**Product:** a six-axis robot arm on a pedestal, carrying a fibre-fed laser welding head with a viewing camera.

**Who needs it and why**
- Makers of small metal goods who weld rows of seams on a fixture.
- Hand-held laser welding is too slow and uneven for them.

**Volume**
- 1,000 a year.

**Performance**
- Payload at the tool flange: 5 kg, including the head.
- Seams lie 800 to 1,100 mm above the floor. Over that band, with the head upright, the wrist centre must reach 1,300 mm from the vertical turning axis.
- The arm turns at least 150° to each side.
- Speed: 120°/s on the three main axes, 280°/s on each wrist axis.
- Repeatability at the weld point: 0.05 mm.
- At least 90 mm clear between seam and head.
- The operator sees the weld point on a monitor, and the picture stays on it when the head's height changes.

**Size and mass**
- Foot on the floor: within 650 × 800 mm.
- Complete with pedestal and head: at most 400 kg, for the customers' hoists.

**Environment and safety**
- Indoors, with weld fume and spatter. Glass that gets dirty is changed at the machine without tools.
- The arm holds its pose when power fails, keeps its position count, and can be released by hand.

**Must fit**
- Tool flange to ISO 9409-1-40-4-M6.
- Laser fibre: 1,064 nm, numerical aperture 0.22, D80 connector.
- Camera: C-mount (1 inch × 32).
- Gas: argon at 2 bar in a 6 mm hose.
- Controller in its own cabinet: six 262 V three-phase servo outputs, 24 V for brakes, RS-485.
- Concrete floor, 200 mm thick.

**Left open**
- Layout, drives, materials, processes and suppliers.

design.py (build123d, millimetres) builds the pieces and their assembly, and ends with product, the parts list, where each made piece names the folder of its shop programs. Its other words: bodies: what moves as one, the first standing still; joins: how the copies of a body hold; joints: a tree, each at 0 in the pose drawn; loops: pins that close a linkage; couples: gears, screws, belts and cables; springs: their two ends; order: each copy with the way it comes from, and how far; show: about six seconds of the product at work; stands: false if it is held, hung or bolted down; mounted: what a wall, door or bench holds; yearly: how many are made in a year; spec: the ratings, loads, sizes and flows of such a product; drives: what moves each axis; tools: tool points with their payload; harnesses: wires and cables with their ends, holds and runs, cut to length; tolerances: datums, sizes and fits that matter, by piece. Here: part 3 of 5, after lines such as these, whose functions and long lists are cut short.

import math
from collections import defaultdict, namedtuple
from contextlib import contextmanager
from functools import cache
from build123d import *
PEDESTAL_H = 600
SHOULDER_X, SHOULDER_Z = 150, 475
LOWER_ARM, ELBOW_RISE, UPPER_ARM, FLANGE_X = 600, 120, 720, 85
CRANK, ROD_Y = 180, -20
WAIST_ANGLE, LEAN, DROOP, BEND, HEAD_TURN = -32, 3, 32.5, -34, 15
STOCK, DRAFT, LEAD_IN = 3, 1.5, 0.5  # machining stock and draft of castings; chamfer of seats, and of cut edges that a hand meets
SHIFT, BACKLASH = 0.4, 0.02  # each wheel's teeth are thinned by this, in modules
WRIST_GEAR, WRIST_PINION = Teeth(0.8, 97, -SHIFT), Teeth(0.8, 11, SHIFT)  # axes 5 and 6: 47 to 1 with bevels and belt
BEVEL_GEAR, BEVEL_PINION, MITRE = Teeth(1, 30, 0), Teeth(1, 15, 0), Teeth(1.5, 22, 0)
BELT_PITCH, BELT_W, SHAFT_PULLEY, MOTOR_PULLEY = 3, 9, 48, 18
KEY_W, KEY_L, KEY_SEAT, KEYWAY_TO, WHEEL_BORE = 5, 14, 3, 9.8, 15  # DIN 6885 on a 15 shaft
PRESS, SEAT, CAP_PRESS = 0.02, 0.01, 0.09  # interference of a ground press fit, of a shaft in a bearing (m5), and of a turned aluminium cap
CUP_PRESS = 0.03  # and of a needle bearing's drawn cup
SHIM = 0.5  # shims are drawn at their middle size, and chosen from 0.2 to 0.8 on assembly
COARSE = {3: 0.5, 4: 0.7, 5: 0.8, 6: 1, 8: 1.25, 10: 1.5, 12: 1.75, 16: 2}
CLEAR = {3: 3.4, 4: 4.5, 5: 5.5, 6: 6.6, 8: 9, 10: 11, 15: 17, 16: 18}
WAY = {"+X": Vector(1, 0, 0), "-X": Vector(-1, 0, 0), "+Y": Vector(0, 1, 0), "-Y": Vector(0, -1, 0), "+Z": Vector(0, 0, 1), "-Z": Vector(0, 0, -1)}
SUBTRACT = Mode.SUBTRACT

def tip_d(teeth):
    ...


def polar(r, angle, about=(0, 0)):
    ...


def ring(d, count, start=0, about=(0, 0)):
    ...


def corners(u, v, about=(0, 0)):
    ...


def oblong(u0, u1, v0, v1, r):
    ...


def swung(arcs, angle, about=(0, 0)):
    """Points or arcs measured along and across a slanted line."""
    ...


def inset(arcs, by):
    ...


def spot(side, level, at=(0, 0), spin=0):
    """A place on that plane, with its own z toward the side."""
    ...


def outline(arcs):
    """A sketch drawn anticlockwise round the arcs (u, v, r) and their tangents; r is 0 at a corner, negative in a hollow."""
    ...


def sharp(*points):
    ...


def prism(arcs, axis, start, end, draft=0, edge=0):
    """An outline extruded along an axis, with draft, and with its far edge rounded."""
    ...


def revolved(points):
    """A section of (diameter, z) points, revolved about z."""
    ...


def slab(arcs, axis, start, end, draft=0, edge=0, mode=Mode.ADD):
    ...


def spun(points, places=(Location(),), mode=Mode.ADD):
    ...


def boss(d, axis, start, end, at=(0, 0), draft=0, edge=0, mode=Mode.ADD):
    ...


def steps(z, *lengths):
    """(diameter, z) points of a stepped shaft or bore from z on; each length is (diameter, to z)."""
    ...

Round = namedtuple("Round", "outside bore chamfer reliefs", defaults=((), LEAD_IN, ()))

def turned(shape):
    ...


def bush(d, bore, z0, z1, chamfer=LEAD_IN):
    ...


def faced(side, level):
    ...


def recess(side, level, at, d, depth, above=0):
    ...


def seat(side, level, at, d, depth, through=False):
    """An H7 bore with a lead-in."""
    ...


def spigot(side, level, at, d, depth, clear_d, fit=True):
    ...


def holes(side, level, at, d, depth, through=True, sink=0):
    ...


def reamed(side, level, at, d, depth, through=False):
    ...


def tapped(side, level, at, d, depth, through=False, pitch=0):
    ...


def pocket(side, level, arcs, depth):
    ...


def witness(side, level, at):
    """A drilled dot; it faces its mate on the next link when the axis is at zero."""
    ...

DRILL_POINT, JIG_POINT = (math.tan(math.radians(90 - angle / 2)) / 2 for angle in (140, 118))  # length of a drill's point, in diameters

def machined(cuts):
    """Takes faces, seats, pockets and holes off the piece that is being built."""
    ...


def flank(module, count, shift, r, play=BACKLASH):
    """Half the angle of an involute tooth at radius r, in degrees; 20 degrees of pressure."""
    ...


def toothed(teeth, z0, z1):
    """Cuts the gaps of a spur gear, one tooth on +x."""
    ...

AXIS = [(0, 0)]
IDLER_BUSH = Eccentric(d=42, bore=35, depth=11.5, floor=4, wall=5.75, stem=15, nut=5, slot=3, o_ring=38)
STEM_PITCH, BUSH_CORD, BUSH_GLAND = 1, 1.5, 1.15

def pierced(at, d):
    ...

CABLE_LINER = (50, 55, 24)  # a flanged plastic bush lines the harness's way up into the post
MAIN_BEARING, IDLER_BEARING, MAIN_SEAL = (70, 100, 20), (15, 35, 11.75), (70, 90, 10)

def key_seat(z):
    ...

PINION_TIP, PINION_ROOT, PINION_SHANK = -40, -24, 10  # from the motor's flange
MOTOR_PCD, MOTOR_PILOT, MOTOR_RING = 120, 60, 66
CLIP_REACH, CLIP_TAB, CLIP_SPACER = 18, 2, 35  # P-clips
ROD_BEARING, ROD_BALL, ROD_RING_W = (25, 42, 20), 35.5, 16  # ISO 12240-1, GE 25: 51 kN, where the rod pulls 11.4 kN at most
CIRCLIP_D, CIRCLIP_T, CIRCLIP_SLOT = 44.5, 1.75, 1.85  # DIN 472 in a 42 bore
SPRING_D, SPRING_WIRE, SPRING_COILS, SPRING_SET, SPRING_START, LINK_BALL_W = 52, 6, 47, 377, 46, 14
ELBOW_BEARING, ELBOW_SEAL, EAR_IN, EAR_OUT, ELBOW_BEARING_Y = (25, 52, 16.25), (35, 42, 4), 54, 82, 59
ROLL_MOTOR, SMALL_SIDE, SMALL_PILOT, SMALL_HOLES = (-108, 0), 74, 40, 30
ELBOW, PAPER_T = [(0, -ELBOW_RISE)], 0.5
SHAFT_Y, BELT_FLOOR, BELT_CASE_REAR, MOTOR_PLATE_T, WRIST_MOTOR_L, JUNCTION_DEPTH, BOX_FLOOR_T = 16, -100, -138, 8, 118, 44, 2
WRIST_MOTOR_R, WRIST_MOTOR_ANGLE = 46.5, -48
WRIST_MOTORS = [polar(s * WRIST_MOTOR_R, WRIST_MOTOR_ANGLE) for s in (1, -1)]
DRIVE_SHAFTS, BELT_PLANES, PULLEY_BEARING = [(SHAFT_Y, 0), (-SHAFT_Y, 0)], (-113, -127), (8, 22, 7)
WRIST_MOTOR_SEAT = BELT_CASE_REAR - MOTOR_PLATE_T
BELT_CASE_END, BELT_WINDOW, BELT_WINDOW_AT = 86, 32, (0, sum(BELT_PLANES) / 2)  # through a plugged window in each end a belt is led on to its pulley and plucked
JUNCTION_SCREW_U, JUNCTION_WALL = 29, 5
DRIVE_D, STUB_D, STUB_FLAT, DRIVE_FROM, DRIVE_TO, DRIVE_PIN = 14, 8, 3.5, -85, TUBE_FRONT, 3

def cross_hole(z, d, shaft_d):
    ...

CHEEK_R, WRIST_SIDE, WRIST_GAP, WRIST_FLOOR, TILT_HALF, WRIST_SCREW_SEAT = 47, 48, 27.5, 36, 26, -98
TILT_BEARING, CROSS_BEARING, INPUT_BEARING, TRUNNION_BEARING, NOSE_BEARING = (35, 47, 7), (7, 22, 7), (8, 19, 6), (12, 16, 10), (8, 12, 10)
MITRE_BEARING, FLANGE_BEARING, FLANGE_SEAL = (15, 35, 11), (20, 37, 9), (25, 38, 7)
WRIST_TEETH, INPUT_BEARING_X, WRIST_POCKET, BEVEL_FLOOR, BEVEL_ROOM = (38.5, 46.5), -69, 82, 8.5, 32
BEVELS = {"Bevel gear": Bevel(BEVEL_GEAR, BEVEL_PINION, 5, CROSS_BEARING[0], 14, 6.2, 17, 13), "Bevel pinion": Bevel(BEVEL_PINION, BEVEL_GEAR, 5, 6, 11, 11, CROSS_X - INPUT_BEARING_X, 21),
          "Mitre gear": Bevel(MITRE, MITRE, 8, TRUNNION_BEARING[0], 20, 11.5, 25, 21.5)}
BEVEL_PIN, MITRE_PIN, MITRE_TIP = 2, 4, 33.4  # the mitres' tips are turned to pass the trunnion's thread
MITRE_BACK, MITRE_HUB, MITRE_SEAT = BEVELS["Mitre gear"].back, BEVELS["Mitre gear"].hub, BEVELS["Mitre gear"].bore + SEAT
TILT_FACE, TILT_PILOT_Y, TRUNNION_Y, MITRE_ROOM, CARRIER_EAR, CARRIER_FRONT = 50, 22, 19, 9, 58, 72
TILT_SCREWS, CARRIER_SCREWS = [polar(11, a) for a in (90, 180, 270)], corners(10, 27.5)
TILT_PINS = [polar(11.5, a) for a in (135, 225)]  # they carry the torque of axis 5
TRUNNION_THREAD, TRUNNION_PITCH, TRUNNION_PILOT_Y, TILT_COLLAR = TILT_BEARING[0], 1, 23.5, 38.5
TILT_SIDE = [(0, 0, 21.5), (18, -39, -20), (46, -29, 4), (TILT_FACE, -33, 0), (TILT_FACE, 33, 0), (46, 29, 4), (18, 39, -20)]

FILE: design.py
TILT_CUTS = [
    seat("+Y", TILT_HALF, AXIS, TILT_BEARING[0] + 0.04, TILT_HALF - TILT_PILOT_Y), tapped("+Y", TILT_PILOT_Y, TILT_SCREWS, 5, 13), holes("+Y", TILT_PILOT_Y, TILT_PINS, 4, 9),
    seat("-Y", -TILT_HALF, AXIS, TILT_BEARING[0] + 0.04, TILT_HALF - TRUNNION_PILOT_Y), recess("-Y", -TRUNNION_PILOT_Y, AXIS, TRUNNION_THREAD - TRUNNION_PITCH, TRUNNION_PILOT_Y - MITRE_ROOM),
    seat("-Y", -MITRE_ROOM, AXIS, NOSE_BEARING[1] - CUP_PRESS, NOSE_BEARING[2] + 0.5), seat("+X", TILT_FACE, AXIS, MITRE_BEARING[1], TILT_FACE - MITRE_BACK + 1),
    recess("+X", MITRE_BACK - 1, AXIS, MITRE_TIP + 1, MITRE_BACK - 1 - MITRE_ROOM), tapped("+X", TILT_FACE, CARRIER_SCREWS, 4, 6)]
TILT_THREAD = tapped("-Y", -TRUNNION_PILOT_Y, AXIS, TRUNNION_THREAD, TRUNNION_PILOT_Y - TRUNNION_Y + 1.5, pitch=TRUNNION_PITCH)


def make_tilt_housing():
    with BuildPart() as housing:
        slab(TILT_SIDE, "Y", -TILT_HALF, TILT_HALF)
        machined([*TILT_CUTS, TILT_THREAD])
    return housing.part


TILT_GEAR = Round(steps(TILT_PILOT_Y, (TILT_BEARING[0] + SEAT, WRIST_FLOOR), (TILT_COLLAR, WRIST_TEETH[0]), (tip_d(WRIST_GEAR), WRIST_TEETH[1])), chamfer=0.4)
TILT_GEAR_CUTS = [holes("+Z", WRIST_TEETH[1], at, d, WRIST_TEETH[1] - TILT_PILOT_Y) for at, d in ((TILT_SCREWS, CLEAR[5]), (TILT_PINS, 4))]
THRUST_WASHER = (12, 22, 1)
TRUNNION_IN, TRUNNION_OUT = MITRE_BACK + THRUST_WASHER[2] + SHIM, WRIST_TEETH[0] - THRUST_WASHER[2]
# The trunnion screws into the tilt housing behind a pilot, at 40 N m with thread lock, and clamps its bearing's inner ring on a spacer and a shim.
TRUNNION = Round(steps(TRUNNION_Y, (TRUNNION_THREAD, TRUNNION_PILOT_Y), (TILT_BEARING[0] + SEAT, WRIST_FLOOR), (TILT_COLLAR, TRUNNION_OUT)),
                 steps(TRUNNION_Y, (THRUST_WASHER[1] + 1, TRUNNION_IN), (TRUNNION_BEARING[1] - CUP_PRESS, TRUNNION_OUT)), 0.3)
TRUNNION_SPACER = bush(TILT_COLLAR + 1, TILT_BEARING[0] + 0.1, TILT_HALF, WRIST_FLOOR - TILT_BEARING[2] - SHIM, 0)
TRUNNION_SLOT = [pocket("-Z", TRUNNION_Y, [(-22, 0, 2.5), (22, 0, 2.5)], 5)]  # lets the mitre gear's pin in
SPANNER_HOLES = ring(28, 2, 90)  # a pin spanner reaches the trunnion through the turn gear
TRUNNION_HOLES, TURN_GEAR_HOLES = [holes("+Z", TRUNNION_OUT, SPANNER_HOLES, 4, 6, False)], [holes("+Z", WRIST_TEETH[1], SPANNER_HOLES, 8, WRIST_TEETH[1] - WRIST_TEETH[0])]

TURN_GEAR = Round(steps(MITRE_ROOM + 0.5 - NOSE_BEARING[2], (NOSE_BEARING[0], 12), (MITRE_SEAT, MITRE_BACK), (TRUNNION_BEARING[0], WRIST_TEETH[0]), (tip_d(WRIST_GEAR), WRIST_TEETH[1])), chamfer=0.4)
MITRE_HOLE = cross_hole(BEVELS["Mitre gear"].pin, MITRE_PIN, BEVELS["Mitre gear"].bore)


def make_tilt_gear():
    with BuildPart() as gear:
        turned(TILT_GEAR)
        machined(TILT_GEAR_CUTS)
        toothed(WRIST_GEAR, *WRIST_TEETH)
    return gear.part


def make_trunnion():
    with BuildPart() as trunnion:
        turned(TRUNNION)
        machined(TRUNNION_SLOT + TRUNNION_HOLES)
    return trunnion.part


def make_trunnion_spacer():
    with BuildPart() as spacer:
        turned(TRUNNION_SPACER)
    return spacer.part


def make_turn_gear():  # drives the flange through the bend; its mitre gear sits between its two needle bearings
    with BuildPart() as gear:
        turned(TURN_GEAR)
        machined(MITRE_HOLE + TURN_GEAR_HOLES)
        toothed(WRIST_GEAR, *WRIST_TEETH)
    return gear.part


CARRIER_REAR, CARRIER_NOSE, FLANGE_SHOULDER = MITRE_BACK + MITRE_BEARING[2] + SHIM, 46, 63
CARRIER_PLAN = [(0, 0, TILT_HALF), (10, 27.5, 5.5), (-10, 27.5, 5.5), (0, 0.01, TILT_HALF), (-10, -27.5, 5.5), (10, -27.5, 5.5)]
CARRIER = Round(steps(CARRIER_REAR, (MITRE_BEARING[1] - 0.02, TILT_FACE), (71, CARRIER_EAR), (CARRIER_NOSE, CARRIER_FRONT)),
                steps(CARRIER_REAR, (30.5, FLANGE_SHOULDER - FLANGE_BEARING[2]), (FLANGE_BEARING[1], CARRIER_FRONT - 8), (FLANGE_SEAL[1], CARRIER_FRONT)), 0.4)
CARRIER_MARKS = [witness("-X", -TILT_HALF, (0, TILT_FACE + 3)), witness("-X", -CARRIER_NOSE / 2, (0, CARRIER_FRONT - 3))]  # axes 5 and 6
CARRIER_CUTS = [holes("+Z", CARRIER_EAR, CARRIER_SCREWS, CLEAR[4], CARRIER_EAR - TILT_FACE)]


def make_bearing_carrier():
    with BuildPart() as carrier:
        turned(CARRIER)
        slab(CARRIER_PLAN, "Z", 0, FLANGE_X, mode=Mode.INTERSECT)
        machined(CARRIER_CUTS + CARRIER_MARKS)
    return carrier.part


# ISO 9409-1-40-4-M6: 50 across, a 25 H7 recess, four M6 and a 6 H7 pin hole on a 40 circle
FLANGE_D, FLANGE_RECESS, FLANGE_T = 50, 25, 12
FLANGE_SCREWS, FLANGE_PIN = ring(40, 4, 45), [(0, 20)]
TOOL_FLANGE = Round(steps(12, (MITRE_SEAT, MITRE_BACK), (MITRE_BEARING[0] + SEAT, CARRIER_REAR + 1), (18, FLANGE_SHOULDER - 10), (FLANGE_BEARING[0] + SEAT, FLANGE_SHOULDER + 1),
                          (FLANGE_SEAL[0], FLANGE_X - FLANGE_T), (FLANGE_D, FLANGE_X)), steps(12, (0, FLANGE_X - 6), (FLANGE_RECESS, FLANGE_X)))
FLANGE_HOLES = [*MITRE_HOLE, witness("-X", -FLANGE_D / 2, (0, FLANGE_X - FLANGE_T + 3))]
FLANGE_CUTS = [tapped("+Z", FLANGE_X, FLANGE_SCREWS, 6, FLANGE_T, True), reamed("+Z", FLANGE_X, FLANGE_PIN, 6, 6)]


def make_tool_flange():
    with BuildPart() as flange:
        turned(TOOL_FLANGE)
        machined(FLANGE_CUTS + FLANGE_HOLES)
    return flange.part


# ---------------------------------------------------------------- bracket and laser head (x along the flange's axis)
HEAD_X, BARREL_D, ARM_T, ARM_W, CLAMP_GAP, CLAMP_EAR, CLAMP_BOLT_Y = 308, 50, 18, 50, 1, 14, 38
ADAPTER, ADAPTER_T, FOOT_T = oblong(-32, 32, -36, 36, 3), 10, 8
ADAPTER_FACE = FLANGE_X + ADAPTER_T
FOOT_FACE = ADAPTER_FACE + FOOT_T
ADAPTER_SCREWS, BRACKET_BOLTS, CLAMP_BOLTS = corners(20, 27), [(-15, 0), (15, 0)], [(-CLAMP_BOLT_Y, 0), (CLAMP_BOLT_Y, 0)]
GAS_AT, STRAP_T, STRAP_L = (HEAD_X - 10, -54), 8, 105
STRAP_SCREW, STRAP_BOLTS = [(FOOT_FACE + STRAP_L - 25, 0)], [(y, (ARM_T + STRAP_T) / 2) for y in (-12, 12)]
ADAPTER_CUTS = [spigot("-X", FLANGE_X - 4, AXIS, FLANGE_RECESS - 0.04, 4, 104), reamed("-X", FLANGE_X, FLANGE_PIN, 6, ADAPTER_T, True),
                holes("-X", FLANGE_X, FLANGE_SCREWS, CLEAR[6], ADAPTER_T), recess("+X", ADAPTER_FACE, FLANGE_SCREWS, 11, 6.5),
                tapped("+X", ADAPTER_FACE, ADAPTER_SCREWS, 6, ADAPTER_T, True)]
FOOT_CUTS = [holes("-Z", 0, BRACKET_BOLTS, CLEAR[6], FOOT_T, sink=13.6), holes("-Z", 0, STRAP_BOLTS, CLEAR[4], FOOT_T, sink=9.1)]
STRAP_CUTS = [tapped("-X", FOOT_FACE, [(y, STRAP_T / 2) for y, z in STRAP_BOLTS], 4, 14)]


def make_adapter_plate():
    with BuildPart() as plate:
        slab(ADAPTER, "X", FLANGE_X - 4, ADAPTER_FACE)
        machined(ADAPTER_CUTS)
    return plate.part


def bracket_foot_blank():
    with BuildPart() as foot:
        extrude(outline(ADAPTER), FOOT_T)
        pierced(ADAPTER_SCREWS, CLEAR[6])
    return foot.part


def make_bracket_foot():
    with BuildPart() as foot:
        add(bracket_foot_blank())
        machined(FOOT_CUTS)
    return foot.part


def bracket_strap_blank():
    with BuildPart() as strap:
        extrude(outline(oblong(FOOT_FACE, FOOT_FACE + STRAP_L, 2 - ARM_W / 2, ARM_W / 2 - 2, 2)), STRAP_T)
        pierced(STRAP_SCREW, CLEAR[6])
    return strap.part


def make_bracket_strap():
    with BuildPart() as strap:
        add(bracket_strap_blank())
        machined(STRAP_CUTS)
    return strap.part


JAW = HEAD_X - CLAMP_GAP
HEAD_BRACKET = [(FOOT_FACE, -ARM_W / 2, 0), (HEAD_X - 48, -ARM_W / 2 - 12, -12), (HEAD_X - 16, -60, 6), (JAW, -66, 0), (JAW, 48, 0), (HEAD_X - 22, 42, 6), (HEAD_X - 48, ARM_W / 2 + 12, -12), (FOOT_FACE, ARM_W / 2, 0)]
CLAMP_BORE = recess("+Z", ARM_T / 2, [(HEAD_X, 0)], BARREL_D, ARM_T + 0.5)
HEAD_BRACKET_CUTS = [CLAMP_BORE, tapped("+Z", ARM_T / 2, [GAS_AT], 6, ARM_T, True), tapped("+Z", ARM_T / 2, STRAP_SCREW, 6, 11),
                     tapped("-X", FOOT_FACE, BRACKET_BOLTS, 6, 20), tapped("+X", JAW, CLAMP_BOLTS, 6, 14)]
CAP_JAW = HEAD_X + CLAMP_GAP
CAP_EAR = CAP_JAW + CLAMP_EAR
CLAMP_CAP = [(CAP_JAW, -48, 0), (CAP_EAR - 3, -45, 3), (CAP_EAR + 6, -31, -6), (HEAD_X + 30, -12, 4), (HEAD_X + 30, 12, 4), (CAP_EAR + 6, 31, -6), (CAP_EAR - 3, 45, 3), (CAP_JAW, 48, 0)]
CLAMP_CAP_CUTS = [CLAMP_BORE, holes("-X", CAP_JAW, CLAMP_BOLTS, CLEAR[6], CLAMP_EAR), tapped("+X", HEAD_X + 34, AXIS, 6, 10, True)]


def make_head_bracket():
    with BuildPart() as bracket:
        slab(HEAD_BRACKET, "Z", -ARM_T / 2, ARM_T / 2)
        machined(HEAD_BRACKET_CUTS)
    return bracket.part


def make_clamp_cap():
    with BuildPart() as cap:
        slab(CLAMP_CAP, "Z", -ARM_T / 2, ARM_T / 2)
        machined(CLAMP_CAP_CUTS)
    return cap.part


# The head's pieces stand on its optical axis, z = 0 in the middle of the clamp.
BLOCK_HALF, BLOCK_Z, LID_T, PORT, PORT_PITCH, PORT_L, BEAM_BORE, LENS_D, LENS_T = 29, 52, 4, 36, 1.5, 8, 32, 30, 6
BLOCK_UNDER, BLOCK_TOP, LID_X = BLOCK_Z - BLOCK_HALF, BLOCK_Z + BLOCK_HALF, BLOCK_HALF - LID_T
BEAM_Z, HOLDER_FLANGE, HOLDER_SEAT, LID_GAP = BLOCK_Z + 4, 46, LID_X - 4, 0.2  # the lid bears on the mirror holder's flange
HOLDER_SCREWS, HOLDER_PIN, EYEPIECE_SCREWS = corners(14, 14), [(19.5, 0)], corners(18.5, 18.5)
HEAD_BLOCK, LID_SCREWS = oblong(-BLOCK_HALF, LID_X, -BLOCK_HALF, BLOCK_HALF, 1.5), swung(HOLDER_SCREWS, 0, (0, BEAM_Z))
HEAD_BLOCK_CUTS = [recess("+Z", BLOCK_TOP, AXIS, BEAM_BORE - 4, 2 * BLOCK_HALF + 0.5), tapped("+Z", BLOCK_TOP, AXIS, PORT, PORT_L + 2, pitch=PORT_PITCH), tapped("+Z", BLOCK_TOP, EYEPIECE_SCREWS, 3, 5),
                   tapped("-Z", BLOCK_UNDER, AXIS, PORT, PORT_L + 2, pitch=PORT_PITCH), tapped("-X", -BLOCK_HALF, [(0, BEAM_Z)], PORT, PORT_L + 2, pitch=PORT_PITCH),
                   recess("+X", LID_X, [(0, BEAM_Z)], HOLDER_FLANGE + 0.4, LID_X - HOLDER_SEAT), seat("+X", HOLDER_SEAT, [(0, BEAM_Z)], BEAM_BORE, HOLDER_SEAT + BEAM_BORE / 2, True),
                   tapped("+X", HOLDER_SEAT, LID_SCREWS, 3, 5), reamed("+X", HOLDER_SEAT, swung(HOLDER_PIN, 0, (0, BEAM_Z)), 3, 5)]


def make_head_block():
    with BuildPart() as block:
        slab(HEAD_BLOCK, "Z", BLOCK_UNDER, BLOCK_TOP)
        machined(HEAD_BLOCK_CUTS)
    return block.part


def make_head_lid():
    with BuildPart() as lid:
        extrude(outline(oblong(-BLOCK_HALF, BLOCK_HALF, BLOCK_UNDER, BLOCK_TOP, 2)), LID_T)
        pierced(LID_SCREWS, CLEAR[3])
    return lid.part


# The mirror holder slides in behind the lid, on a pilot and a pin; its z runs from the middle of its mitre to its flange.
MIRROR_T = 2
MITRE_X = MIRROR_T * math.sqrt(2)
HOLDER_BACK = LID_X + LID_GAP - MITRE_X
MIRROR_HOLDER = Round(steps(1 - BEAM_BORE / 2, (BEAM_BORE - 0.03, HOLDER_SEAT - MITRE_X), (HOLDER_FLANGE, HOLDER_BACK)), chamfer=0.3)
HOLDER_HOLES = [holes("+Y", BEAM_BORE / 2, [(0, -MITRE_X)], 18, BEAM_BORE), holes("+Z", HOLDER_BACK, HOLDER_SCREWS, CLEAR[3], 4.2), reamed("+Z", HOLDER_BACK, HOLDER_PIN, 3, 4.2, True),
                tapped("+Z", HOLDER_BACK, AXIS, 4, 6)]  # the camera looks through the first; a screw in the last draws the holder out
HOLDER_MITRE = [pocket("+X", BEAM_BORE / 2, swung(oblong(-28, 28, -26, 0, 5.2), -45), BEAM_BORE + 0.3)]


def make_mirror_holder():
    with BuildPart() as holder:
        turned(MIRROR_HOLDER)
        machined(HOLDER_HOLES + HOLDER_MITRE)
    return holder.part


BARREL_END, NOZZLE_END, CAMERA_SEAT, THUMB_Z, EYEPIECE_TOP, CAMERA_Z, COLLIMATOR_L = -11, -36, 98, 106, 112, 131, 84
LENS_Z, WINDOW_Z, WINDOW_T, LENS_CUSHION, FOCAL_LENGTH, APERTURE = BARREL_END + 20, NOZZLE_END + 4, 2, 1.6, 150, 26
FIBRE_END, COLLIMATOR_F = COLLIMATOR_L - 12, 50  # the fibre's cone, NA 0.22, is 22.6 across at the lens
COLLIMATOR_SEAT = FIBRE_END - COLLIMATOR_F + LENS_T / 2  # the middle of the lens is one focal length from the fibre
FIBRE_NUT, FIBRE_TRAVEL = 3, 2  # the fibre's socket is screwed in or out until the focus lies where the camera is sharp, 9 on the work for each turn, and locked
COLLIMATOR_END = COLLIMATOR_L - FIBRE_NUT - FIBRE_TRAVEL
CAMERA_F, SENSOR_DEPTH, FILTER_Z, TUBE_NECK = 60, 17.5, CAMERA_Z - 16, 23
CAMERA_LENS_Z = CAMERA_Z + SENSOR_DEPTH - CAMERA_F - LENS_T / 2  # the lens is fixed; the thumb screws shift the camera 1.5 over it, which is 3.7 on the work
PORT_RELIEF, LENS_RING_Z = PORT - 2.4, BARREL_END + PORT_L + 1
LENS_BARREL = Round(steps(BARREL_END, (BARREL_D, BLOCK_UNDER), (PORT, BLOCK_UNDER + PORT_L)), steps(BARREL_END, (LENS_D + 0.1, LENS_Z + LENS_T), (APERTURE, BLOCK_UNDER + PORT_L)),
                    reliefs=[(PORT_RELIEF, BLOCK_UNDER, BLOCK_UNDER + 3)])
LENS_BARREL_CUTS = [tapped("-Z", BARREL_END, AXIS, PORT, PORT_L + 7, pitch=PORT_PITCH)]
LENS_RING = Round(steps(LENS_RING_Z, (PORT, LENS_RING_Z + 5), (LENS_D - 0.1, LENS_Z - LENS_CUSHION)), steps(LENS_RING_Z, (APERTURE, LENS_Z - LENS_CUSHION)), 0.2)
LENS_RING_SLOT = [pocket("-Z", LENS_RING_Z, [(-21, 0, 2), (21, 0, 2)], 1.5)]
WINDOW_HOLDER = Round([(44, NOZZLE_END), (49, NOZZLE_END + 4), (49, BARREL_END)] + steps(BARREL_END, (PORT, BARREL_END + PORT_L)),
                      steps(NOZZLE_END, (APERTURE, WINDOW_Z), (LENS_D + 0.1, BARREL_END + PORT_L)), reliefs=[(PORT_RELIEF, BARREL_END, BARREL_END + 3)])
LENS_SPACER = bush(LENS_D - 0.1, APERTURE, WINDOW_Z + WINDOW_T + LENS_CUSHION, LENS_RING_Z, 0.2)
EYEPIECE_FOOT = BLOCK_TOP + 2
EYEPIECE = Round(steps(BLOCK_TOP - PORT_L, (PORT, BLOCK_TOP), (49, EYEPIECE_FOOT), (42, EYEPIECE_TOP)), steps(BLOCK_TOP - PORT_L, (18, CAMERA_LENS_Z), (20.1, CAMERA_SEAT), (29, EYEPIECE_TOP)),
                 0.2, [(PORT_RELIEF, BLOCK_TOP - 3, BLOCK_TOP)])
EYEPIECE_CUTS = [tapped(side, 21 * (1 if side[0] == "+" else -1), [(0, THUMB_Z)], 4, 8, True) for side in ("+X", "+Y", "-X", "-Y")]
C_MOUNT, C_PITCH = 25.4, 0.794  # C-mount, 1 inch by 32
CAMERA_TUBE = Round(steps(CAMERA_SEAT, (26, CAMERA_Z - 7), (44, CAMERA_Z), (C_MOUNT, CAMERA_Z + 4.5)), steps(CAMERA_SEAT, (18, FILTER_Z), (20.1, CAMERA_Z + 4.5)), 0.4,
                    [(24, CAMERA_Z, CAMERA_Z + 1.6), (TUBE_NECK, THUMB_Z - 2, THUMB_Z + 4)])  # the thumb screws' tips in the neck keep the tube on its seat
CAMERA_TUBE_CUTS = [tapped(side, 13, [(0, FILTER_Z + 3)], 3, 3, True) for side in ("+X", "+Y")]
COLLIMATOR = Round(steps(-PORT_L, (PORT, 0), (40, 60), (30, COLLIMATOR_END)),
                   steps(-PORT_L, (LENS_D + 0.1, COLLIMATOR_SEAT), (APERTURE, FIBRE_END - 26), (17, FIBRE_END - 4)) + steps(FIBRE_END - 4 + 9 * DRILL_POINT, (8, COLLIMATOR_END)),
                   reliefs=[(PORT - 2, -3, 0)])
COLLIMATOR_CUTS = [tapped("+Z", COLLIMATOR_END, AXIS, 10, 10, True, 1)]


def make_lens_barrel():
    with BuildPart() as barrel:
        turned(LENS_BARREL)
        machined(LENS_BARREL_CUTS)
    return barrel.part


def make_lens_ring():  # keeps the focus lens in while the window is changed
    with BuildPart() as retainer:
        turned(LENS_RING)
        machined(LENS_RING_SLOT)
    return retainer.part


def make_lens_spacer():
    with BuildPart() as spacer:
        turned(LENS_SPACER)
    return spacer.part


def make_window_holder():  # unscrews by hand to change the window
    with BuildPart() as holder:
        turned(WINDOW_HOLDER)
    return holder.part


def make_eyepiece_barrel():
    with BuildPart() as barrel:
        turned(EYEPIECE)
        machined(EYEPIECE_CUTS)
    return barrel.part


def make_camera_tube():
    with BuildPart() as tube:
        turned(CAMERA_TUBE)
        machined(CAMERA_TUBE_CUTS)
    return tube.part


def make_collimator_barrel():
    with BuildPart() as barrel:
        turned(COLLIMATOR)
        machined(COLLIMATOR_CUTS)
    return barrel.part


# ---------------------------------------------------------------- servo motors (flange on z = 0, connection box toward +x)
# Flange and body outline, flange holes and their screw, pilot, rotor diameter, start of the end shield, length, the shield's outline and its cover screws.
Motor = namedtuple("Motor", "flange body holes screw pilot rotor shield length box lid_screws")
SMALL_BODY = [(*polar(v, 90 * k + 90, polar(u, 90 * k)), r) for k in range(4) for u, v, r in ((34, -20, 3), (34, 20, 3), (29, 29, -6))]
MAIN_BODY = [arc for k in range(4) for arc in swung([(46, -18, 6), (46, 18, 6), (42, 42, -14)], 90 * k + 45)]
SMALL_FLANGE = oblong(-SMALL_SIDE / 2, SMALL_SIDE / 2, -SMALL_SIDE / 2, SMALL_SIDE / 2, 7)
MAIN_MOTOR = Motor([(*p, 14) for p in ring(108, 4)], MAIN_BODY, ring(MOTOR_PCD, 4), 6, MOTOR_PILOT, 46, 126, 158,
                   [(0, 0, 57), (71, -24, 8), (71, 24, 8)], [(69, 23), (69, -23), (-34, 34), (-34, -34)])
ARM_MOTOR = Motor(SMALL_FLANGE, SMALL_BODY, corners(SMALL_HOLES, SMALL_HOLES), 5, SMALL_PILOT, 32, 148, 178, oblong(-39, 92, -36, 36, 10), [(82, 0), (-31, 0)])
WRIST_MOTOR = Motor(SMALL_FLANGE, SMALL_BODY, corners(SMALL_HOLES, SMALL_HOLES), 5, SMALL_PILOT, 34, WRIST_MOTOR_L - 26, WRIST_MOTOR_L, None, [(JUNCTION_SCREW_U, 0)])
MOTOR_FLANGE_T, MOTOR_LID_T, MOTOR_SHAFT, MOTOR_SEAM = 10, 3, 17, 0.8
BOX_SOCKETS, REAR_SOCKETS = [(66, -17), (66, 17)], [(6, 16), (6, -16)]  # power, feedback


def round_socket(d, mouth, floor, at):
    boss(d, "Z", mouth, floor, at, mode=SUBTRACT)
    boss(d / 2, "Z", mouth, floor, at)


def make_motor_case(motor):
    with BuildPart() as case:
        slab(motor.flange, "Z", 0, MOTOR_FLANGE_T)
        pierced(motor.holes, motor.screw + 1.5)
        boss(motor.pilot, "Z", -3, 0)
        slab(motor.body, "Z", MOTOR_FLANGE_T, motor.shield if motor.box else motor.length)
        for z in (MOTOR_FLANGE_T + 14, motor.shield - 26):  # seams between the stator and its end shields
            slab(motor.body, "Z", z, z + MOTOR_SEAM, mode=SUBTRACT)
            slab(inset(motor.body, MOTOR_SEAM), "Z", z, z + MOTOR_SEAM)
        if motor.box:
            slab(motor.box, "Z", motor.length, motor.shield, edge=3)
            for at in BOX_SOCKETS:
                round_socket(15, motor.shield, motor.shield + 11, at)
        else:
            for at, size in zip(REAR_SOCKETS, ((4, 7), (2.5, 8.2))):  # Micro-Fit 2 x 4, JST PH 7
                slab(sharp(*corners(*size, at)), "Z", motor.length - 6, motor.length, mode=SUBTRACT)
        end = motor.length if motor.box else motor.length - 12
        rooms = steps(-3, (MOTOR_SHAFT + 0.1, 12), (motor.rotor + 1, motor.shield - 34), (MOTOR_SHAFT + 0.1, motor.shield - 24), (motor.rotor + 24, motor.shield), (40, end))
        spun([(0, -3), *rooms, (0, end)], mode=SUBTRACT)  # front bearing, stator bore, rear bearing, brake, resolver
        for at in motor.lid_screws:
            boss(4 if motor.box else 5, "Z", motor.length - 11, motor.length, at, mode=SUBTRACT)
    return case.part


def make_motor_rotor(motor):
    nose = steps(-20, (MOTOR_SHAFT, 13)) if motor.box else steps(WRIST_MOTOR_SEAT - BELT_PLANES[0] - 5, (STUB_D, -3), (MOTOR_SHAFT, 13))
    with BuildPart() as rotor:
        turned(Round(nose + steps(13, (motor.rotor, motor.shield - 35), (MOTOR_SHAFT, motor.shield + 12))))
        if motor.box:
            boss(PINION_SHANK - PRESS, "Z", -20, 0, mode=SUBTRACT)
        else:
            slab(sharp(*corners(1, STUB_D, (STUB_FLAT + 1, 0))), "Z", nose[0][1], -5, mode=SUBTRACT)
    return rotor.part


def make_ring(d, bore, z0, z1, chamfer=0):
    with BuildPart() as part:
        turned(bush(d, bore, z0, z1, chamfer))
    return part.part


MOTOR_COVER_CUTS = [faced("-Z", 0), holes("-Z", 0, MAIN_MOTOR.lid_screws, CLEAR[4], MOTOR_LID_T)]


def motor_cover_body():
    with BuildPart() as body:
        slab(MAIN_MOTOR.box, "Z", -STOCK, MOTOR_LID_T, 2, 1.5)
        boss(60, "Z", MOTOR_LID_T - 1, MOTOR_LID_T + 5, draft=20, edge=3)
    return body.part


def make_motor_cover():
    with BuildPart() as cover:
        add(motor_cover_body())
        machined(MOTOR_COVER_CUTS)
    return cover.part


def make_roll_motor_cover():
    with BuildPart() as cover:
        extrude(outline(ARM_MOTOR.box), MOTOR_LID_T)
        pierced(ARM_MOTOR.lid_screws, CLEAR[4])
    return cover.part


def make_roll_motor_gasket():  # oil-proof gasket paper
    with BuildPart() as gasket:
        extrude(outline(SMALL_FLANGE), PAPER_T)
        pierced(AXIS, SMALL_PILOT + 1)
        pierced(ARM_MOTOR.holes, CLEAR[6])
    return gasket.part


# ---------------------------------------------------------------- standard parts
CAP_HEAD = {3: (5.5, 2.5), 4: (7, 3), 5: (8.5, 4), 6: (10, 5), 8: (13, 6), 10: (16, 8)}  # head, key
HEXAGON = {3: 5.5, 5: 8, 6: 10, 8: 13, 10: 16, 12: 17, 16: 24, 25: 30}
NUT_HEIGHTS = {("ISO7040", 5): (4.7, 1.5), ("ISO7040", 10): (8.4, 3), ("ISO4032", 16): (14.8, 0)}
HEX_HEAD = {8: 5.3, 10: 6.4, 12: 6, 16: 10}


def hexagon(across_flats, z0, z1, mode=Mode.ADD):
    slab(sharp(*ring(across_flats / math.cos(math.radians(30)), 6)), "Z", z0, z1, mode=mode)


def make_screw(standard, d, length):
    shank = [(0, -length), (d * 0.8, -length), (d, d * 0.1 - length)]
    with BuildPart() as screw:
        if standard == "ISO4017":
            spun(shank + [(d, 0), (0, 0)])
            hexagon(HEXAGON[d], 0, HEX_HEAD[d])
        else:
            head, key = CAP_HEAD[d]
            top = {"ISO4762": [(d, 0), (head, 0), (head, 0.9 * d), (head - 0.2 * d, d), (0, d)],
                   "ISO7380": [(d, 0), (1.9 * d, 0), (1.9 * d, 0.08 * d), (1.6 * d, 0.35 * d), (d, 0.55 * d), (0, 0.55 * d)],
                   "ISO10642": [(d, -0.62 * d), (2.24 * d, 0), (0, 0)]}[standard]
            spun(shank + top)
            hexagon(key if standard == "ISO4762" else key * 0.8, top[-1][1] - 0.45 * d, top[-1][1], SUBTRACT)
    return screw.part


def make_set_screw(d, length):
    with BuildPart() as screw:
        spun([(0, -length), (d * 0.78, -length), (d, d * 0.12 - length), (d, 0), (0, 0)])
        hexagon(d / 2, -0.39 * d, 0, SUBTRACT)
    return screw.part


SEAL_RING_T = 1.5


def make_oil_plug():
    with BuildPart() as plug:
        turned(Round(steps(-12, (12, 0), (17, 3))))
        hexagon(6, -4, 3, SUBTRACT)
    return plug.part


def make_window_plug():
    with BuildPart() as plug:
        turned(Round(steps(-8, (BELT_WINDOW, 0), (BELT_WINDOW + 3, 4)), steps(-8, (BELT_WINDOW - 5, 0), (0, 4))))
        hexagon(6, 1.5, 4, SUBTRACT)
    return plug.part


def make_o_ring(bore, cord):
    with BuildPart() as rubber:
        Torus((bore + cord) / 2, cord / 2)
    return rubber.part


def make_circlip():
    with BuildPart() as circlip:
        boss(CIRCLIP_D, "Z", 0, CIRCLIP_T)
        boss(38, "Z", 0, CIRCLIP_T, (0, -0.8), mode=SUBTRACT)
        for s in (1, -1):
            boss(5.4, "Z", 0, CIRCLIP_T, (s * 6, -18.2))
            pierced([(s * 6, -18.2)], 2.5)
        slab(sharp(*corners(3.55, 10, (0, -20))), "Z", 0, CIRCLIP_T, mode=SUBTRACT)
    return circlip.part


def make_nut(d, height, collar=0):
    with BuildPart() as nut:
        hexagon(HEXAGON[d], 0, height)
        if collar:
            spun([(0, height), (1.5 * d, height), (1.28 * d, height + collar), (0, height + collar)])
        pierced(AXIS, d)
    return nut.part


def make_slotted_nut(d, outside, face, height):
    with BuildPart() as nut:
        spun([(d, 0), (face, 0), (outside, 1.5), (outside, height), (d, height)])
        with PolarLocations(outside / 2, 4):
            Box(4, 4, 3 * height, mode=SUBTRACT)
    return nut.part


# Taper roller bearings: widths of cone and cup, corner radius, roller size and count, angles of raceway and roller axis, their apex, and the rollers' distance from it.
Taper = namedtuple("Taper", "cone cup corner roller count angle lean apex reach")
TAPERS = {IDLER_BEARING: Taper(11, 10, 0.6, 4.7, 14, 13.134, 11.067, -57.987, 65.118), ELBOW_BEARING: Taper(15, 13, 1, 6.3, 16, 13.856, 11.921, -82.886, 93.196),
          MAIN_BEARING: Taper(20, 16, 1, 7, 30, 11.9, 11, -209, 222.5)}


def make_taper_ring(size, outer):
    """The outer ring's back lies on z = 0; the inner ring carries rollers and cage."""
    (d, od, w), taper = size, TAPERS[size]
    cone = lambda angle, z: 2 * (z - taper.apex) * math.tan(math.radians(angle))
    low, high, half = w - 0.87 * taper.cone, w - 0.19 * taper.cone, taper.angle - taper.lean
    with BuildPart() as bearing:
        if outer:
            spun([(od, 0), (od, taper.cup), *[(cone(taper.angle, z) + 0.08, z) for z in (taper.cup, 0)]])
            fillet(bearing.edges().filter_by(GeomType.CIRCLE).group_by(Axis.Z)[0].sort_by(SortBy.RADIUS)[-1], taper.corner)
        else:
            small, large = (cone(taper.lean - half, z) + 0.1 for z in (low, high))
            spun([(d, w - taper.cone), *steps(w - taper.cone, (small + 0.24 * taper.roller, low)), (small, low), (large, high), *steps(high, (large + 0.7 * taper.roller, w)), (d, w)])
            fillet(bearing.edges().filter_by(GeomType.CIRCLE).group_by(Axis.Z)[-1].sort_by(SortBy.RADIUS)[0], taper.corner)
            cage = [((d + od) / 2 + 0.4 * taper.roller + 2 * z * math.tan(math.radians(taper.lean)), (low + high) / 2 + z) for z in (-0.41 * taper.cone, 0.41 * taper.cone)]
            ends = [taper.reach + s * 0.34 * taper.cone for s in (-1, 1)]
            roller = revolved([(0, ends[0]), *[(2 * z * math.tan(math.radians(half)), z) for z in ends], (0, ends[1])])
            add([revolved(cage + [(across_ - 0.24 * taper.roller, z) for across_, z in cage[::-1]]),
                 *[Rot(0, 0, 360 * k / taper.count) * Pos(0, 0, taper.apex) * Rot(0, taper.lean, 0) * roller for k in range(taper.count)]], clean=False)
    return bearing.part


def make_spherical_ring(size, outer):
    d, od, w = size
    with BuildPart() as bearing:
        turned(bush(od, d, (w - ROD_RING_W) / 2, (w + ROD_RING_W) / 2) if outer else bush(od, d, 0, w))
        with Locations((0, 0, w / 2)):
            Sphere(ROD_BALL / 2 + 0.02 * outer, mode=SUBTRACT if outer else Mode.INTERSECT)
    return bearing.part


def make_bearing_ring(size, kind, outer):
    """A ring of a ball or crossed roller bearing; the rollers are drawn as a ridge on the inner ring"""
    if kind == "taper":
        return make_taper_ring(size, outer)
    if kind == "spherical":
        return make_spherical_ring(size, outer)
    d, od, w = size
    at = lambda share: d + share * (od - d)
    race, lip, land = at(0.5 if kind == "crossed" else 0.32) + 0.06 * outer, 0.12 * (od - d), at(0.55 if kind == "crossed" else 0.72)
    track = [(race, 0.3 * w), (race + lip, 0.5 * w), (race, 0.7 * w)]
    with BuildPart() as bearing:
        spun([(race, 0.3), *track, (race, w - 0.3), (land, w - 0.3), (land, w), (od - 0.8, w), (od, w - 0.4), (od, 0.4), (od - 0.8, 0), (land, 0), (land, 0.3)] if outer else [
            (race, 0), *track, (race, w), (d + 0.8, w), (d, w - 0.4), (d, 0.4), (d + 0.8, 0)])
    return bearing.part


def make_needle_bearing(size):
    """A drawn cup; its needles are drawn as one ring"""
    d, od, w = size
    with BuildPart() as bearing:
        turned(Round(steps(0, (od, w)), steps(0, (d + 0.6, 0.8), (d + 0.03, w - 0.8), (d + 0.6, w)), 0.3))
    return bearing.part


def make_shaft_seal(size):
    """The air side lies on z = 0."""
    d, od, w = size
    shape = [(0.9, 0), (1, 0.1), (1, 0.9), (0.9, 1), (0.72, 1), (0.72, 0.28), (0.3, 0.28), (0.36, 0.9), (0.23, 0.95), (0, 0.72), (0.2, 0.28), (0.22, 0)]
    with BuildPart() as seal:
        spun([(d + a * (od - d), b * w) for a, b in shape])
    return seal.part


def make_key():
    with BuildPart() as key:
        slab(key_seat(0)[0].at, "X", WHEEL_BORE / 2 - KEY_SEAT, WHEEL_BORE / 2 - KEY_SEAT + KEY_W)
    return key.part


def make_bevel(gear):
    """Ground catalogue gears, as the shop has no bevel generator"""
    m, count = gear.teeth.module, gear.teeth.count
    cone = math.atan2(count, gear.mate.count)
    reach, virtual = m * count / 2 / math.sin(cone), count / math.cos(cone)
    heel = lambda r: (r * math.cos(cone), reach / math.cos(cone) - r * math.sin(cone))
    root, tip, toe = m * (virtual / 2 - 1.25), m * (virtual / 2 + 1), 1 - gear.face / reach
    (r0, z0), (r1, z1), (r2, z2) = heel(root - 0.3), heel(tip), heel(root - 0.6)
    radii = [root + (tip + 0.1 - root) * k / 4 for k in range(5)]
    side = [(heel(r), flank(m, virtual, 0, r, BACKLASH * (1 if gear.teeth == MITRE else 3)) / math.cos(cone)) for r in radii]
    rays = [polar(r / z, a) for (r, z), a in side] + [polar(side[-1][0][0] / side[-1][0][1] * 1.1, 180 / count)] + [polar(r / z, 360 / count - a) for (r, z), a in side[::-1]]
    rim = [Vector(x, y, 1) * (z2 + 1) for x, y in rays]
    ends = [[p * ((z1 * toe - 1) / (z2 + 1)) for p in rim], rim]
    sides = [[ends[0][k - 1], ends[0][k], rim[k], rim[k - 1]] for k in range(len(rim))]
    gap = Solid(Shell([Face(Wire.make_polygon(side)) for side in ends + sides]))
    with BuildPart() as bevel:
        spun([(gear.bore, gear.front), (2 * r0 * toe, gear.front), (2 * r1 * toe, z1 * toe), (2 * r1, z1), (2 * r2, z2), (gear.hub, z2), (gear.hub, gear.back), (gear.bore, gear.back)])
        with PolarLocations(0, count):
            add(gap, mode=SUBTRACT)
        if gear.teeth == MITRE:
            boss(MITRE_TIP, "Z", 0, gear.back, mode=Mode.INTERSECT)
        machined(cross_hole(gear.pin, MITRE_PIN if gear.teeth == MITRE else BEVEL_PIN, gear.hub))
    return bevel.part


def pulley_r(teeth):
    return teeth * BELT_PITCH / 2 / math.pi - 0.38  # HTD 3M


def make_pulley(teeth, hub, screw_z):
    """Its belt runs on z = 0, and its hub is on +z. The motor's pulley has one flange, so that it slides into its belt."""
    r, half = pulley_r(teeth), BELT_W / 2 + 0.5
    with BuildPart() as pulley:
        with BuildSketch():
            Circle(r)
            with PolarLocations(r - 0.3, teeth):
                Circle(0.9, mode=SUBTRACT)
        extrude(amount=half, both=True)
        for s in (1, -1)[:1 + (teeth == SHAFT_PULLEY)]:
            boss(2 * r + 4, "Z", s * half, s * (half + 1))
        boss(12 if teeth == SHAFT_PULLEY else 16, "Z", half + 1, half + 1 + hub)
        pierced(AXIS, STUB_D)
        boss(4, "X", 0, r + 3, (0, screw_z), mode=SUBTRACT)
    return pulley.part


BELT_CENTRES = math.dist(WRIST_MOTORS[0], DRIVE_SHAFTS[0])


def make_belt():
    wheels = [(0, 0, pulley_r(SHAFT_PULLEY)), (BELT_CENTRES, 0, pulley_r(MOTOR_PULLEY))]
    with BuildPart() as belt:  # drawn without its teeth
        slab(inset(wheels, -1.2), "Z", -BELT_W / 2, BELT_W / 2)
        slab(wheels, "Z", -BELT_W / 2, BELT_W / 2, mode=SUBTRACT)
    return belt.part


LINK_BALL, LINK_STUD = 19.05, 48


def make_link_head():
    """The bore runs along y, the stud along -z."""
    with BuildPart() as head:
        for s in (1, -1):
            boss(28, "Y", 0, s * 5.25, edge=1.575)
        spun([(0, -11.76), (11.6, -11.76), (11.2, -15.5), (10, -19), (10, 1.5 - LINK_STUD), (7.9, -LINK_STUD), (0, -LINK_STUD)])
        for s in (1, -1):
            boss(21.74, "Y", s * 4.725, s * 6, mode=SUBTRACT)
        Sphere(LINK_BALL / 2 + 0.03, mode=SUBTRACT)
    return head.part


def make_link_ball():
    with BuildPart() as ball:
        Sphere(LINK_BALL / 2)
        Box(20, LINK_BALL_W, 20, mode=Mode.INTERSECT)
        boss(10, "Y", -10, 10, mode=SUBTRACT)
    return ball.part


def make_cable_clip(d):
    """A P-clip with its screw hole on the origin; the bundle runs along y."""
    with BuildPart() as clip:
        slab(oblong(-6, CLIP_REACH, -6, 6, 1), "Z", 0, CLIP_TAB)
        boss(d + 3, "Y", -6.5, 6.5, (CLIP_REACH, d / 2 + CLIP_TAB))
        boss(d, "Y", -7, 7, (CLIP_REACH, d / 2 + CLIP_TAB + 0.01), mode=SUBTRACT)
        boss(CLEAR[5], "Z", 0, CLIP_TAB, mode=SUBTRACT)
    return clip.part


def make_cable_liner():
    bore, d, length = CABLE_LINER
    with BuildPart() as liner:
        turned(Round(steps(-2, (d + 8, 0), (d + 0.08, length - 2)), steps(-2, (bore, length - 2)), 1.2))
    return liner.part


LEADS_D, TIE_X, TIE_ANGLE, TIE_LOOP, TIE_T, TIE_W = 15, 440, -25, 99.3, 1.4, 4.8
TIE_EYE = ((TIE_LOOP + LEADS_D) / 2 + TIE_T, 0)

def make_cable_tie():
    with BuildPart() as tie:
        for more, mode in ((2 * TIE_T, Mode.ADD), (0, SUBTRACT)):
            for d, at in ((TIE_LOOP, (0, 0)), (LEADS_D, TIE_EYE)):
                boss(d + more, "Z", -TIE_W / 2, TIE_W / 2, at, mode=mode)
    return tie.part


def make_unit(*lengths, start=0, bore=0):
    """A round bought part: (diameter, to z) from z = start on."""
    with BuildPart() as unit:
        turned(Round(steps(start, *lengths), steps(start, (bore, lengths[-1][1])) if bore else (), 0.4))
    return unit.part


CAMERA_H, VIDEO_SOCKET, SUPPLY_SOCKET = 44, (0, 0), (0, -17)


def make_camera():
    with BuildPart() as camera:
        slab(oblong(-26, 26, -29, 29, 3), "Z", 8, CAMERA_H, edge=1)
        boss(46, "Z", 0, 8)
        boss(C_MOUNT, "Z", 0, 7, mode=SUBTRACT)
        boss(7, "Z", CAMERA_H, CAMERA_H + 12, (0, 18), edge=2)  # gain knob
        for z in (16, CAMERA_H - 8):  # case screws
            boss(4, "X", 26, 26.8, (-21, z), edge=0.5)
        for at, d in ((VIDEO_SOCKET, 10), (SUPPLY_SOCKET, 6)):
            round_socket(d, CAMERA_H, CAMERA_H - 10, at)
    return camera.part


GAS_BORE, HOSE_RISE, HOSE_REACH, NOZZLE_BALL = 3, 13, 21, 3
FOCUS = (HEAD_X, 0, LENS_Z + LENS_T / 2 - FOCAL_LENGTH)
JET, JET_L = Plane((0, 0, -NOZZLE_BALL), z_dir=Vector(FOCUS) - Vector(*GAS_AT, -ARM_T / 2 - NOZZLE_BALL)).location, 10


def make_gas_elbow():
    """The hose goes in from +x."""
    with BuildPart() as elbow:
        boss(6, "Z", -5, 0)
        hexagon(10, 0, 4)
        boss(12.8, "Z", 4, HOSE_RISE + 6.4, edge=3)
        boss(12, "X", 0, HOSE_REACH, (0, HOSE_RISE))
        boss(GAS_BORE, "Z", -5, HOSE_RISE + 2, mode=SUBTRACT)
        boss(GAS_BORE + 0.5, "X", 0, HOSE_REACH, (0, HOSE_RISE), mode=SUBTRACT)
    return elbow.part


def make_gas_nozzle():
    """Its ball is set so that the jet blows the fume out of the beam; the seam is shielded from the fixture"""
    with BuildPart() as nozzle:
        boss(6, "Z", 0, 6)
        hexagon(8, -NOZZLE_BALL - 2, 0)
        add(JET * prism([(0, 0, 2.5)], "Z", 0, JET_L))
        add(JET * prism([(0, 0, GAS_BORE / 2)], "Z", 0, JET_L), mode=SUBTRACT)
        boss(GAS_BORE + 0.5, "Z", -NOZZLE_BALL - 0.7, 6, mode=SUBTRACT)
    return nozzle.part


def make_mirror():
    with BuildPart() as mirror:
        boss(BEAM_BORE - 0.5, "Z", -30, 30)
        slant = Plane((0, 0, 0), z_dir=(0, 1, 1))
        split(bisect_by=slant, keep=Keep.BOTTOM)
        split(bisect_by=slant.offset(-MIRROR_T))
    return mirror.part


BASE = Pos(0, 0, PEDESTAL_H) * Rot(0, 0, -90)
FRAME = BASE * Rot(0, 0, WAIST_ANGLE)
SHOULDER = FRAME * Pos(SHOULDER_X, 0, SHOULDER_Z)
LOWER, PARALLEL = SHOULDER * Rot(0, LEAN, 0), SHOULDER * Rot(0, DROOP, 0)
ROD = PARALLEL * Pos(-CRANK, ROD_Y, 0) * Rot(0, LEAN - DROOP, 0)
UPPER = LOWER * Pos(0, 0, LOWER_ARM) * Rot(0, DROOP - LEAN, 0) * Pos(0, 0, ELBOW_RISE)
WRIST = UPPER * Pos(UPPER_ARM, 0, 0)
TILT = WRIST * Rot(0, BEND, 0)
HEAD = TILT * Pos(HEAD_X, 0, 0) * Rot(0, 0, HEAD_TURN)
ALONG_ARM, ALONG_TOOL = (frame * spot("+X", 0) for frame in (UPPER, TILT))
UNIT = ALONG_ARM * Rot(0, 0, WRIST_MOTOR_ANGLE)

# ---------------------------------------------------------------- parts list and order of assembly
PIECES, SHAPES, PLACES, BODIES = {}, {}, defaultdict(list), defaultdict(list, base=[])
JOINS, JOINTS, COUPLES, LOOPS, SPRINGS, HOLDS, BENCHES = [], [], [], [], [], {}, [[]]
ORANGE, YELLOW = "#f8601c paint", "#f5cc0a paint"
IRON, DUCTILE, CAST_ALU, ALU, SHEET_ALU = "cast iron", "ductile iron", "aluminium A356", "aluminium 6061-T6", "aluminium 5052-H32"
MILD, C45, ALLOY, GEAR_STEEL = "mild steel S235", "steel C45", "alloy steel 42CrMo4", "case-hardening steel 16MnCr5"
for material, finish, names in (
        (MILD, YELLOW, "Top plate, Column, Gusset"), (MILD, "dark grey paint", "Floor plate"),
        (IRON, ORANGE, "Base, Gearbox housing, Waist cover, Shoulder cover"), (DUCTILE, ORANGE, "Lower arm, Crank"),
        (CAST_ALU, ORANGE, "Arm housing, Arm cover, Tubular shaft, Belt housing, Connection box, Wrist housing, Wrist cover, Motor cover"),
        (MILD, "zinc steel", "Connector plate"), (MILD, ORANGE, "Harness bracket, Cable bearer, Lifting lug, Calibration mark, Calibration block, Tie rod, Rod eye, Stop pin"),
        (C45, ORANGE, "Spring plug, Tilt housing"),
        (ALU, ORANGE, "Hub cap, Elbow cap, Motor plate, Bearing carrier"), (SHEET_ALU, ORANGE, "Roll motor cover, Box floor"),
        (GEAR_STEEL, "ground steel", "Output gear, Waist gear, Shoulder pinion shaft, Waist pinion shaft, Intermediate wheel, Motor pinion, "
                                     "Tube gear, Roll pinion shaft, Roll wheel, Cross shaft, Tilt gear, Turn gear, Seal sleeve"),
        (C45, "steel", "Waist post, Cable tube, Pulley shaft, Input shaft, Trunnion, Trunnion spacer, Cross spacer, Idler bush, Roll bush, Cross bush"), (MILD, "steel", "Clamp ring, Drive shaft"),
        (ALLOY, "blackened steel", "Tool flange, Rod shaft, Fork shaft"), (ALLOY, "zinc steel", "Elbow spindle"), (C45, "zinc steel", "Rod sleeve, Fork sleeve, Damper sleeve"),
        (MILD, "blackened steel", "Wrist cap"), ("rubber NBR", "black rubber", "Damper, Stop buffer, Shoulder buffer, Shaft guide"), ("FR4", "green", "Measuring board"),
        ("foam", "black rubber", "Panel gasket"), ("card", "card", "Roll motor gasket"),
        (ALU, "#5b5156 anodised aluminium", "Adapter plate, Bracket foot, Bracket strap"), (ALU, "#dccdb2 anodised aluminium", "Head bracket, Clamp cap"),
        (ALU, "#7d8296 anodised aluminium", "Head block, Head lid"), (ALU, "#24242c anodised aluminium", "Lens barrel, Eyepiece barrel, Camera tube, Mirror holder, Lens spacer, Lens ring"),
        (ALU, "aluminium", "Window holder, Collimator barrel")):
    for name in names.split(", "):
        PIECES[name] = {"folder": name.lower().replace(" ", "_"), "material": material, "finish": finish}


def point(frame, x=0, y=0, z=0):
    return [round(v, 4) for v in (frame * Pos(x, y, z)).position]


def heading(frame, way="+Z"):
    return [round(v, 7) for v in (frame * Pos(WAY.get(way, way))).position - frame.position]


def thread(d, start, end, male=False, pitch=0, at=(0, 0)):
    return {"male": male, "d": d, "pitch": pitch or COARSE[d], "from": [*at, start], "to": [*at, end]}


def buy(name, sold_as, make, *sizes, **facts):
    PIECES[name], SHAPES[name] = {"bought": sold_as, **facts}, lambda: make(*sizes)
    return name


def placed(name, piece=None):
    piece = piece or SHAPES[name]()
    return [place * piece for place in PLACES[name]]


def copy(name, body, place, **joins):
    """One more copy of a piece, with its joins: press="Shaft-1" and the like."""
    PLACES[name].append(place)
    label = f"{name}-{len(PLACES[name])}"
    BODIES[body].append(label)
    JOINS.extend([label, other, how] for how, other in joins.items())
    return label


def step(copies, way, travel, **more):
    BENCHES[-1].append({"put": copies, **({"from": way, "travel": travel} if BENCHES[-1] and not more else more)})


def fit(name, body, place, way="+Z", travel=30, **joins):
    """Puts a copy in, from one side of its own frame."""
    label = copy(name, body, place, **joins)
    step([label], heading(place, way), travel)
    return label


def fit_all(name, body, places, travel=30, singly=False, **joins):
    if singly:
        return [fit(name, body, place, travel=travel, **joins) for place in places]
    labels = [copy(name, body, place, **joins) for place in places]
    step(labels, heading(places[0]), travel)
    return labels


@contextmanager
def bench(name, frame, way="+Z", travel=60):
    """A group that is built aside and then put in as one."""
    BENCHES.append([])
    yield
    built = BENCHES.pop()
    BENCHES[-1] += [{"group": name, "steps": built}, {"put": ["@" + name], "from": heading(frame, way), "travel": travel}]


def spots(frame, side, level, at):
    return [frame * spot(side, level, p) for p in at]


def screws(name, d, length, body, frame, side, level, at, standard="ISO4762", singly=0, **facts):
    """A set of screws; where they stand round other pieces they go in singly, from so far."""
    buy(name, f"{standard} M{d}x{length}", make_screw, standard, d, length, **facts)
    return fit_all(name, body, spots(frame, side, level, at), singly or length + 2, singly)


def nuts(name, standard, d, body, frame, side, level, at):
    buy(name, f"{standard} M{d}", make_nut, d, *NUT_HEIGHTS[standard, d])
    return [fit(name, body, place, travel=2 * d + 8) for place in spots(frame, side, level, at)]


def dowels(d, length, body, frame, side, level, at, into, travel=0):
    name = buy(f"Dowel {d} x {length}", f"ISO2338 {d}x{length}", make_ring, d, 0, 0, length, 0.5)
    return fit_all(name, body, spots(frame, side, level, at), travel or length, press=into)


def driven_pin(d, length, body, place, into, travel=0):
    name = buy(f"Spring pin {d} x {length}", f"spring pin ISO 8752 {d} x {length}", make_ring, d, d * 0.6, 0, length, material="spring steel", finish="blackened steel")
    return fit(name, body, place, travel=travel or length + 2, press=into)


def spring_pin(d, length, body, frame, z, into):
    """Across a shaft."""
    return driven_pin(d, length, body, frame * spot("+X", -length / 2, (0, z)), into)


def bearing(name, sold_as, size, place, outer=None, inner=None, travel=30, grams=0):
    """The rings of a bearing; outer and inner are (body, the copy that the ring is pressed to, or None in a sliding seat).
    The cup or the cone of a taper roller bearing may go in alone."""
    kind = next((word for word in ("taper", "crossed", "spherical") if word in sold_as), "ball")
    cup = 0.32 if kind == "taper" else 0.5
    facts = lambda share: {"material": "bearing steel 100Cr6", "finish": "ground steel", "grams": round(grams * share)} if grams else {}
    rings = [copy(buy(f"{name} {which} ring", sold_as, make_bearing_ring, size, kind, which == "outer", **facts(share)), sits[0], place, **({"press": sits[1]} if sits[1] else {}))
             for which, share, sits in (("outer", cup, outer), ("inner", 1 - cup, inner)) if sits]
    step(rings, heading(place, "+Z" if outer else "-Z"), travel)


def idler_ring(place, **sits):
    bearing("Idler bearing", "taper roller bearing 30202, 15 x 35 x 11.75", IDLER_BEARING, place, **sits, grams=50)


def main_ring(place, **sits):
    bearing("Shoulder bearing", "taper roller bearing 32914, 70 x 100 x 20", MAIN_BEARING, place, **sits, travel=40, grams=490)


def eccentric(name, size, body, seat_, shaft):
    """A bush in its seat, turned until its bore is on the shaft's axis, with its O-ring, and its nut outside the case."""
    place = Location(Plane(seat_.position, x_dir=shaft.position - seat_.position, z_dir=heading(seat_)))
    if size.o_ring:
        o_ring(f"{name} O-ring", size.o_ring, BUSH_CORD, body, seat_ * Pos(0, 0, BUSH_GLAND / 2 - size.floor))
    label = fit(name, body, place, travel=35)
    if size is IDLER_BUSH:
        nut = buy("Idler bush nut, thread lock", "slotted lock nut KM2, M15 x 1", make_slotted_nut, size.stem, 25, 21, size.nut, material="steel", finish=ORANGE,
                  threads=[thread(size.stem, 0, size.nut, pitch=STEM_PITCH)])
    else:
        nut = buy("Bush nut, thread lock", f"ISO4035 M{size.stem}", make_nut, size.stem, size.nut, finish="zinc steel")
    fit(nut, body, seat_ * spot("-Z", -size.floor - size.wall), travel=size.nut + 3)
    return label


def needle_bearing(name, size, place, into):
    buy(name, "drawn cup needle bearing HK{0:02}{2}, {0} x {1} x {2}".format(*size), make_needle_bearing, size, material="bearing steel 100Cr6", finish="steel")
    fit(name, "tilt", place, press=into)


def seal(name, size, body, place, into, way="+Z", travel=40):
    buy(name, "rotary shaft seal {} x {} x {}, type A, nbr".format(*size), make_shaft_seal, size, material="rubber NBR", finish="black rubber")
    fit(name, body, place, way, travel, press=into)


def shim(name, bore, d, body, place, t=SHIM, travel=30):
    fit(buy(name, f"bearing shim {bore} x {d} x {t}, steel", make_ring, d - 0.1, bore + 0.1, 0, t, material="steel", finish="steel"), body, place, travel=travel)


def o_ring(name, bore, cord, body, place, travel=20):
    fit(buy(name, f"ORING {bore}x{cord}", make_o_ring, bore, cord), body, place, travel=travel)


def set_screw(length, body, place, z):
    """Bears on the flat of a pulley's shaft."""
    name = buy(f"Set screw M4 x {length}, thread lock", f"ISO4026 M4x{length}", make_set_screw, 4, length)
    fit(name, body, place * spot("+X", STUB_FLAT + length, (0, z)), travel=length + 5)


def clip(hold, name, d, body, place, nut=0, spacer=0):
    """A screwed P-clip that holds the harness; nut is the thickness of a sheet that takes a nut behind it."""
    if spacer:
        fit(buy("Clip spacer", f"spacer sleeve 10 x 5.3 x {spacer}", make_ring, 10, 5.3, 0, spacer, material=ALU, finish="aluminium"), body, place, travel=10)
    seat_ = place * Pos(0, 0, spacer)
    label = fit(buy(name, f"P-clip {d} mm, rubber lined", make_cable_clip, d, material="zinc steel", finish="zinc steel"), body, seat_, travel=10)
    length = 5 * math.ceil((spacer + nut + 9) / 5) if spacer else 16 if nut else 10
    screws(f"Clip screw M5 x {length}, thread lock", 5, length, body, seat_, "+Z", CLIP_TAB, AXIS)
    if nut:
        nuts("Lock nut M5", "ISO7040", 5, body, place, "-Z", -nut, AXIS)
    HOLDS[hold] = {"by": label, "at": point(seat_, CLIP_REACH, 0, d / 2 + CLIP_TAB), "along": heading(seat_, "+Y")}
    return label


def hinge(name, on, moves, frame, way="+Z", **more):
    JOINTS.append({"name": name, "type": "hinge", "on": on, "moves": moves, "at": point(frame), "axis": heading(frame, way), **more})


def geared(body, on, frame, drive, ratio, between, way="+Z"):
    hinge(body, on, body, frame, way)
    COUPLES.append({"follows": body, "drive": drive, "ratio": ratio, "between": between})


def in_mesh(place, teeth, mate_place, mate, contact=None):
    """Turns a gear about its axis until a gap faces the tooth of its mate."""
    contact = contact or mate_place.position + (place.position - mate_place.position) * (mate.count / (mate.count + teeth.count))
    own, other = ((p.inverse() * Pos(contact)).position for p in (place, mate_place))
    along = Vector(heading(place, (-own.Y, own.X, 0))).dot(Vector(heading(mate_place, (-other.Y, other.X, 0))))
    phase = 0.5 + math.copysign(1, along) * math.atan2(other.Y, other.X) * mate.count / math.tau
    return place * Rot(0, 0, (math.degrees(math.atan2(own.Y, own.X)) - phase * 360 / teeth.count) % (360 / teeth.count))


def away(place, mate_place):
    """The way out of mesh, in the gear's own frame."""
    mate = (place.inverse() * mate_place).position
    return tuple(Vector(-mate.X, -mate.Y, 0).normalized())


def spur(driver, follower):
    return -driver.count / follower.count


MOTORS = {}
RATINGS = {"Main motor": ("0.8 kW 2.5 N m 3000 rpm 2.4 A", 4, 3900), "Roll motor": ("0.3 kW 1 N m 3000 rpm 1.1 A", 1.5, 1900), "Wrist motor": ("0.2 kW 0.65 N m 3000 rpm 0.8 A", 1, 1100)}
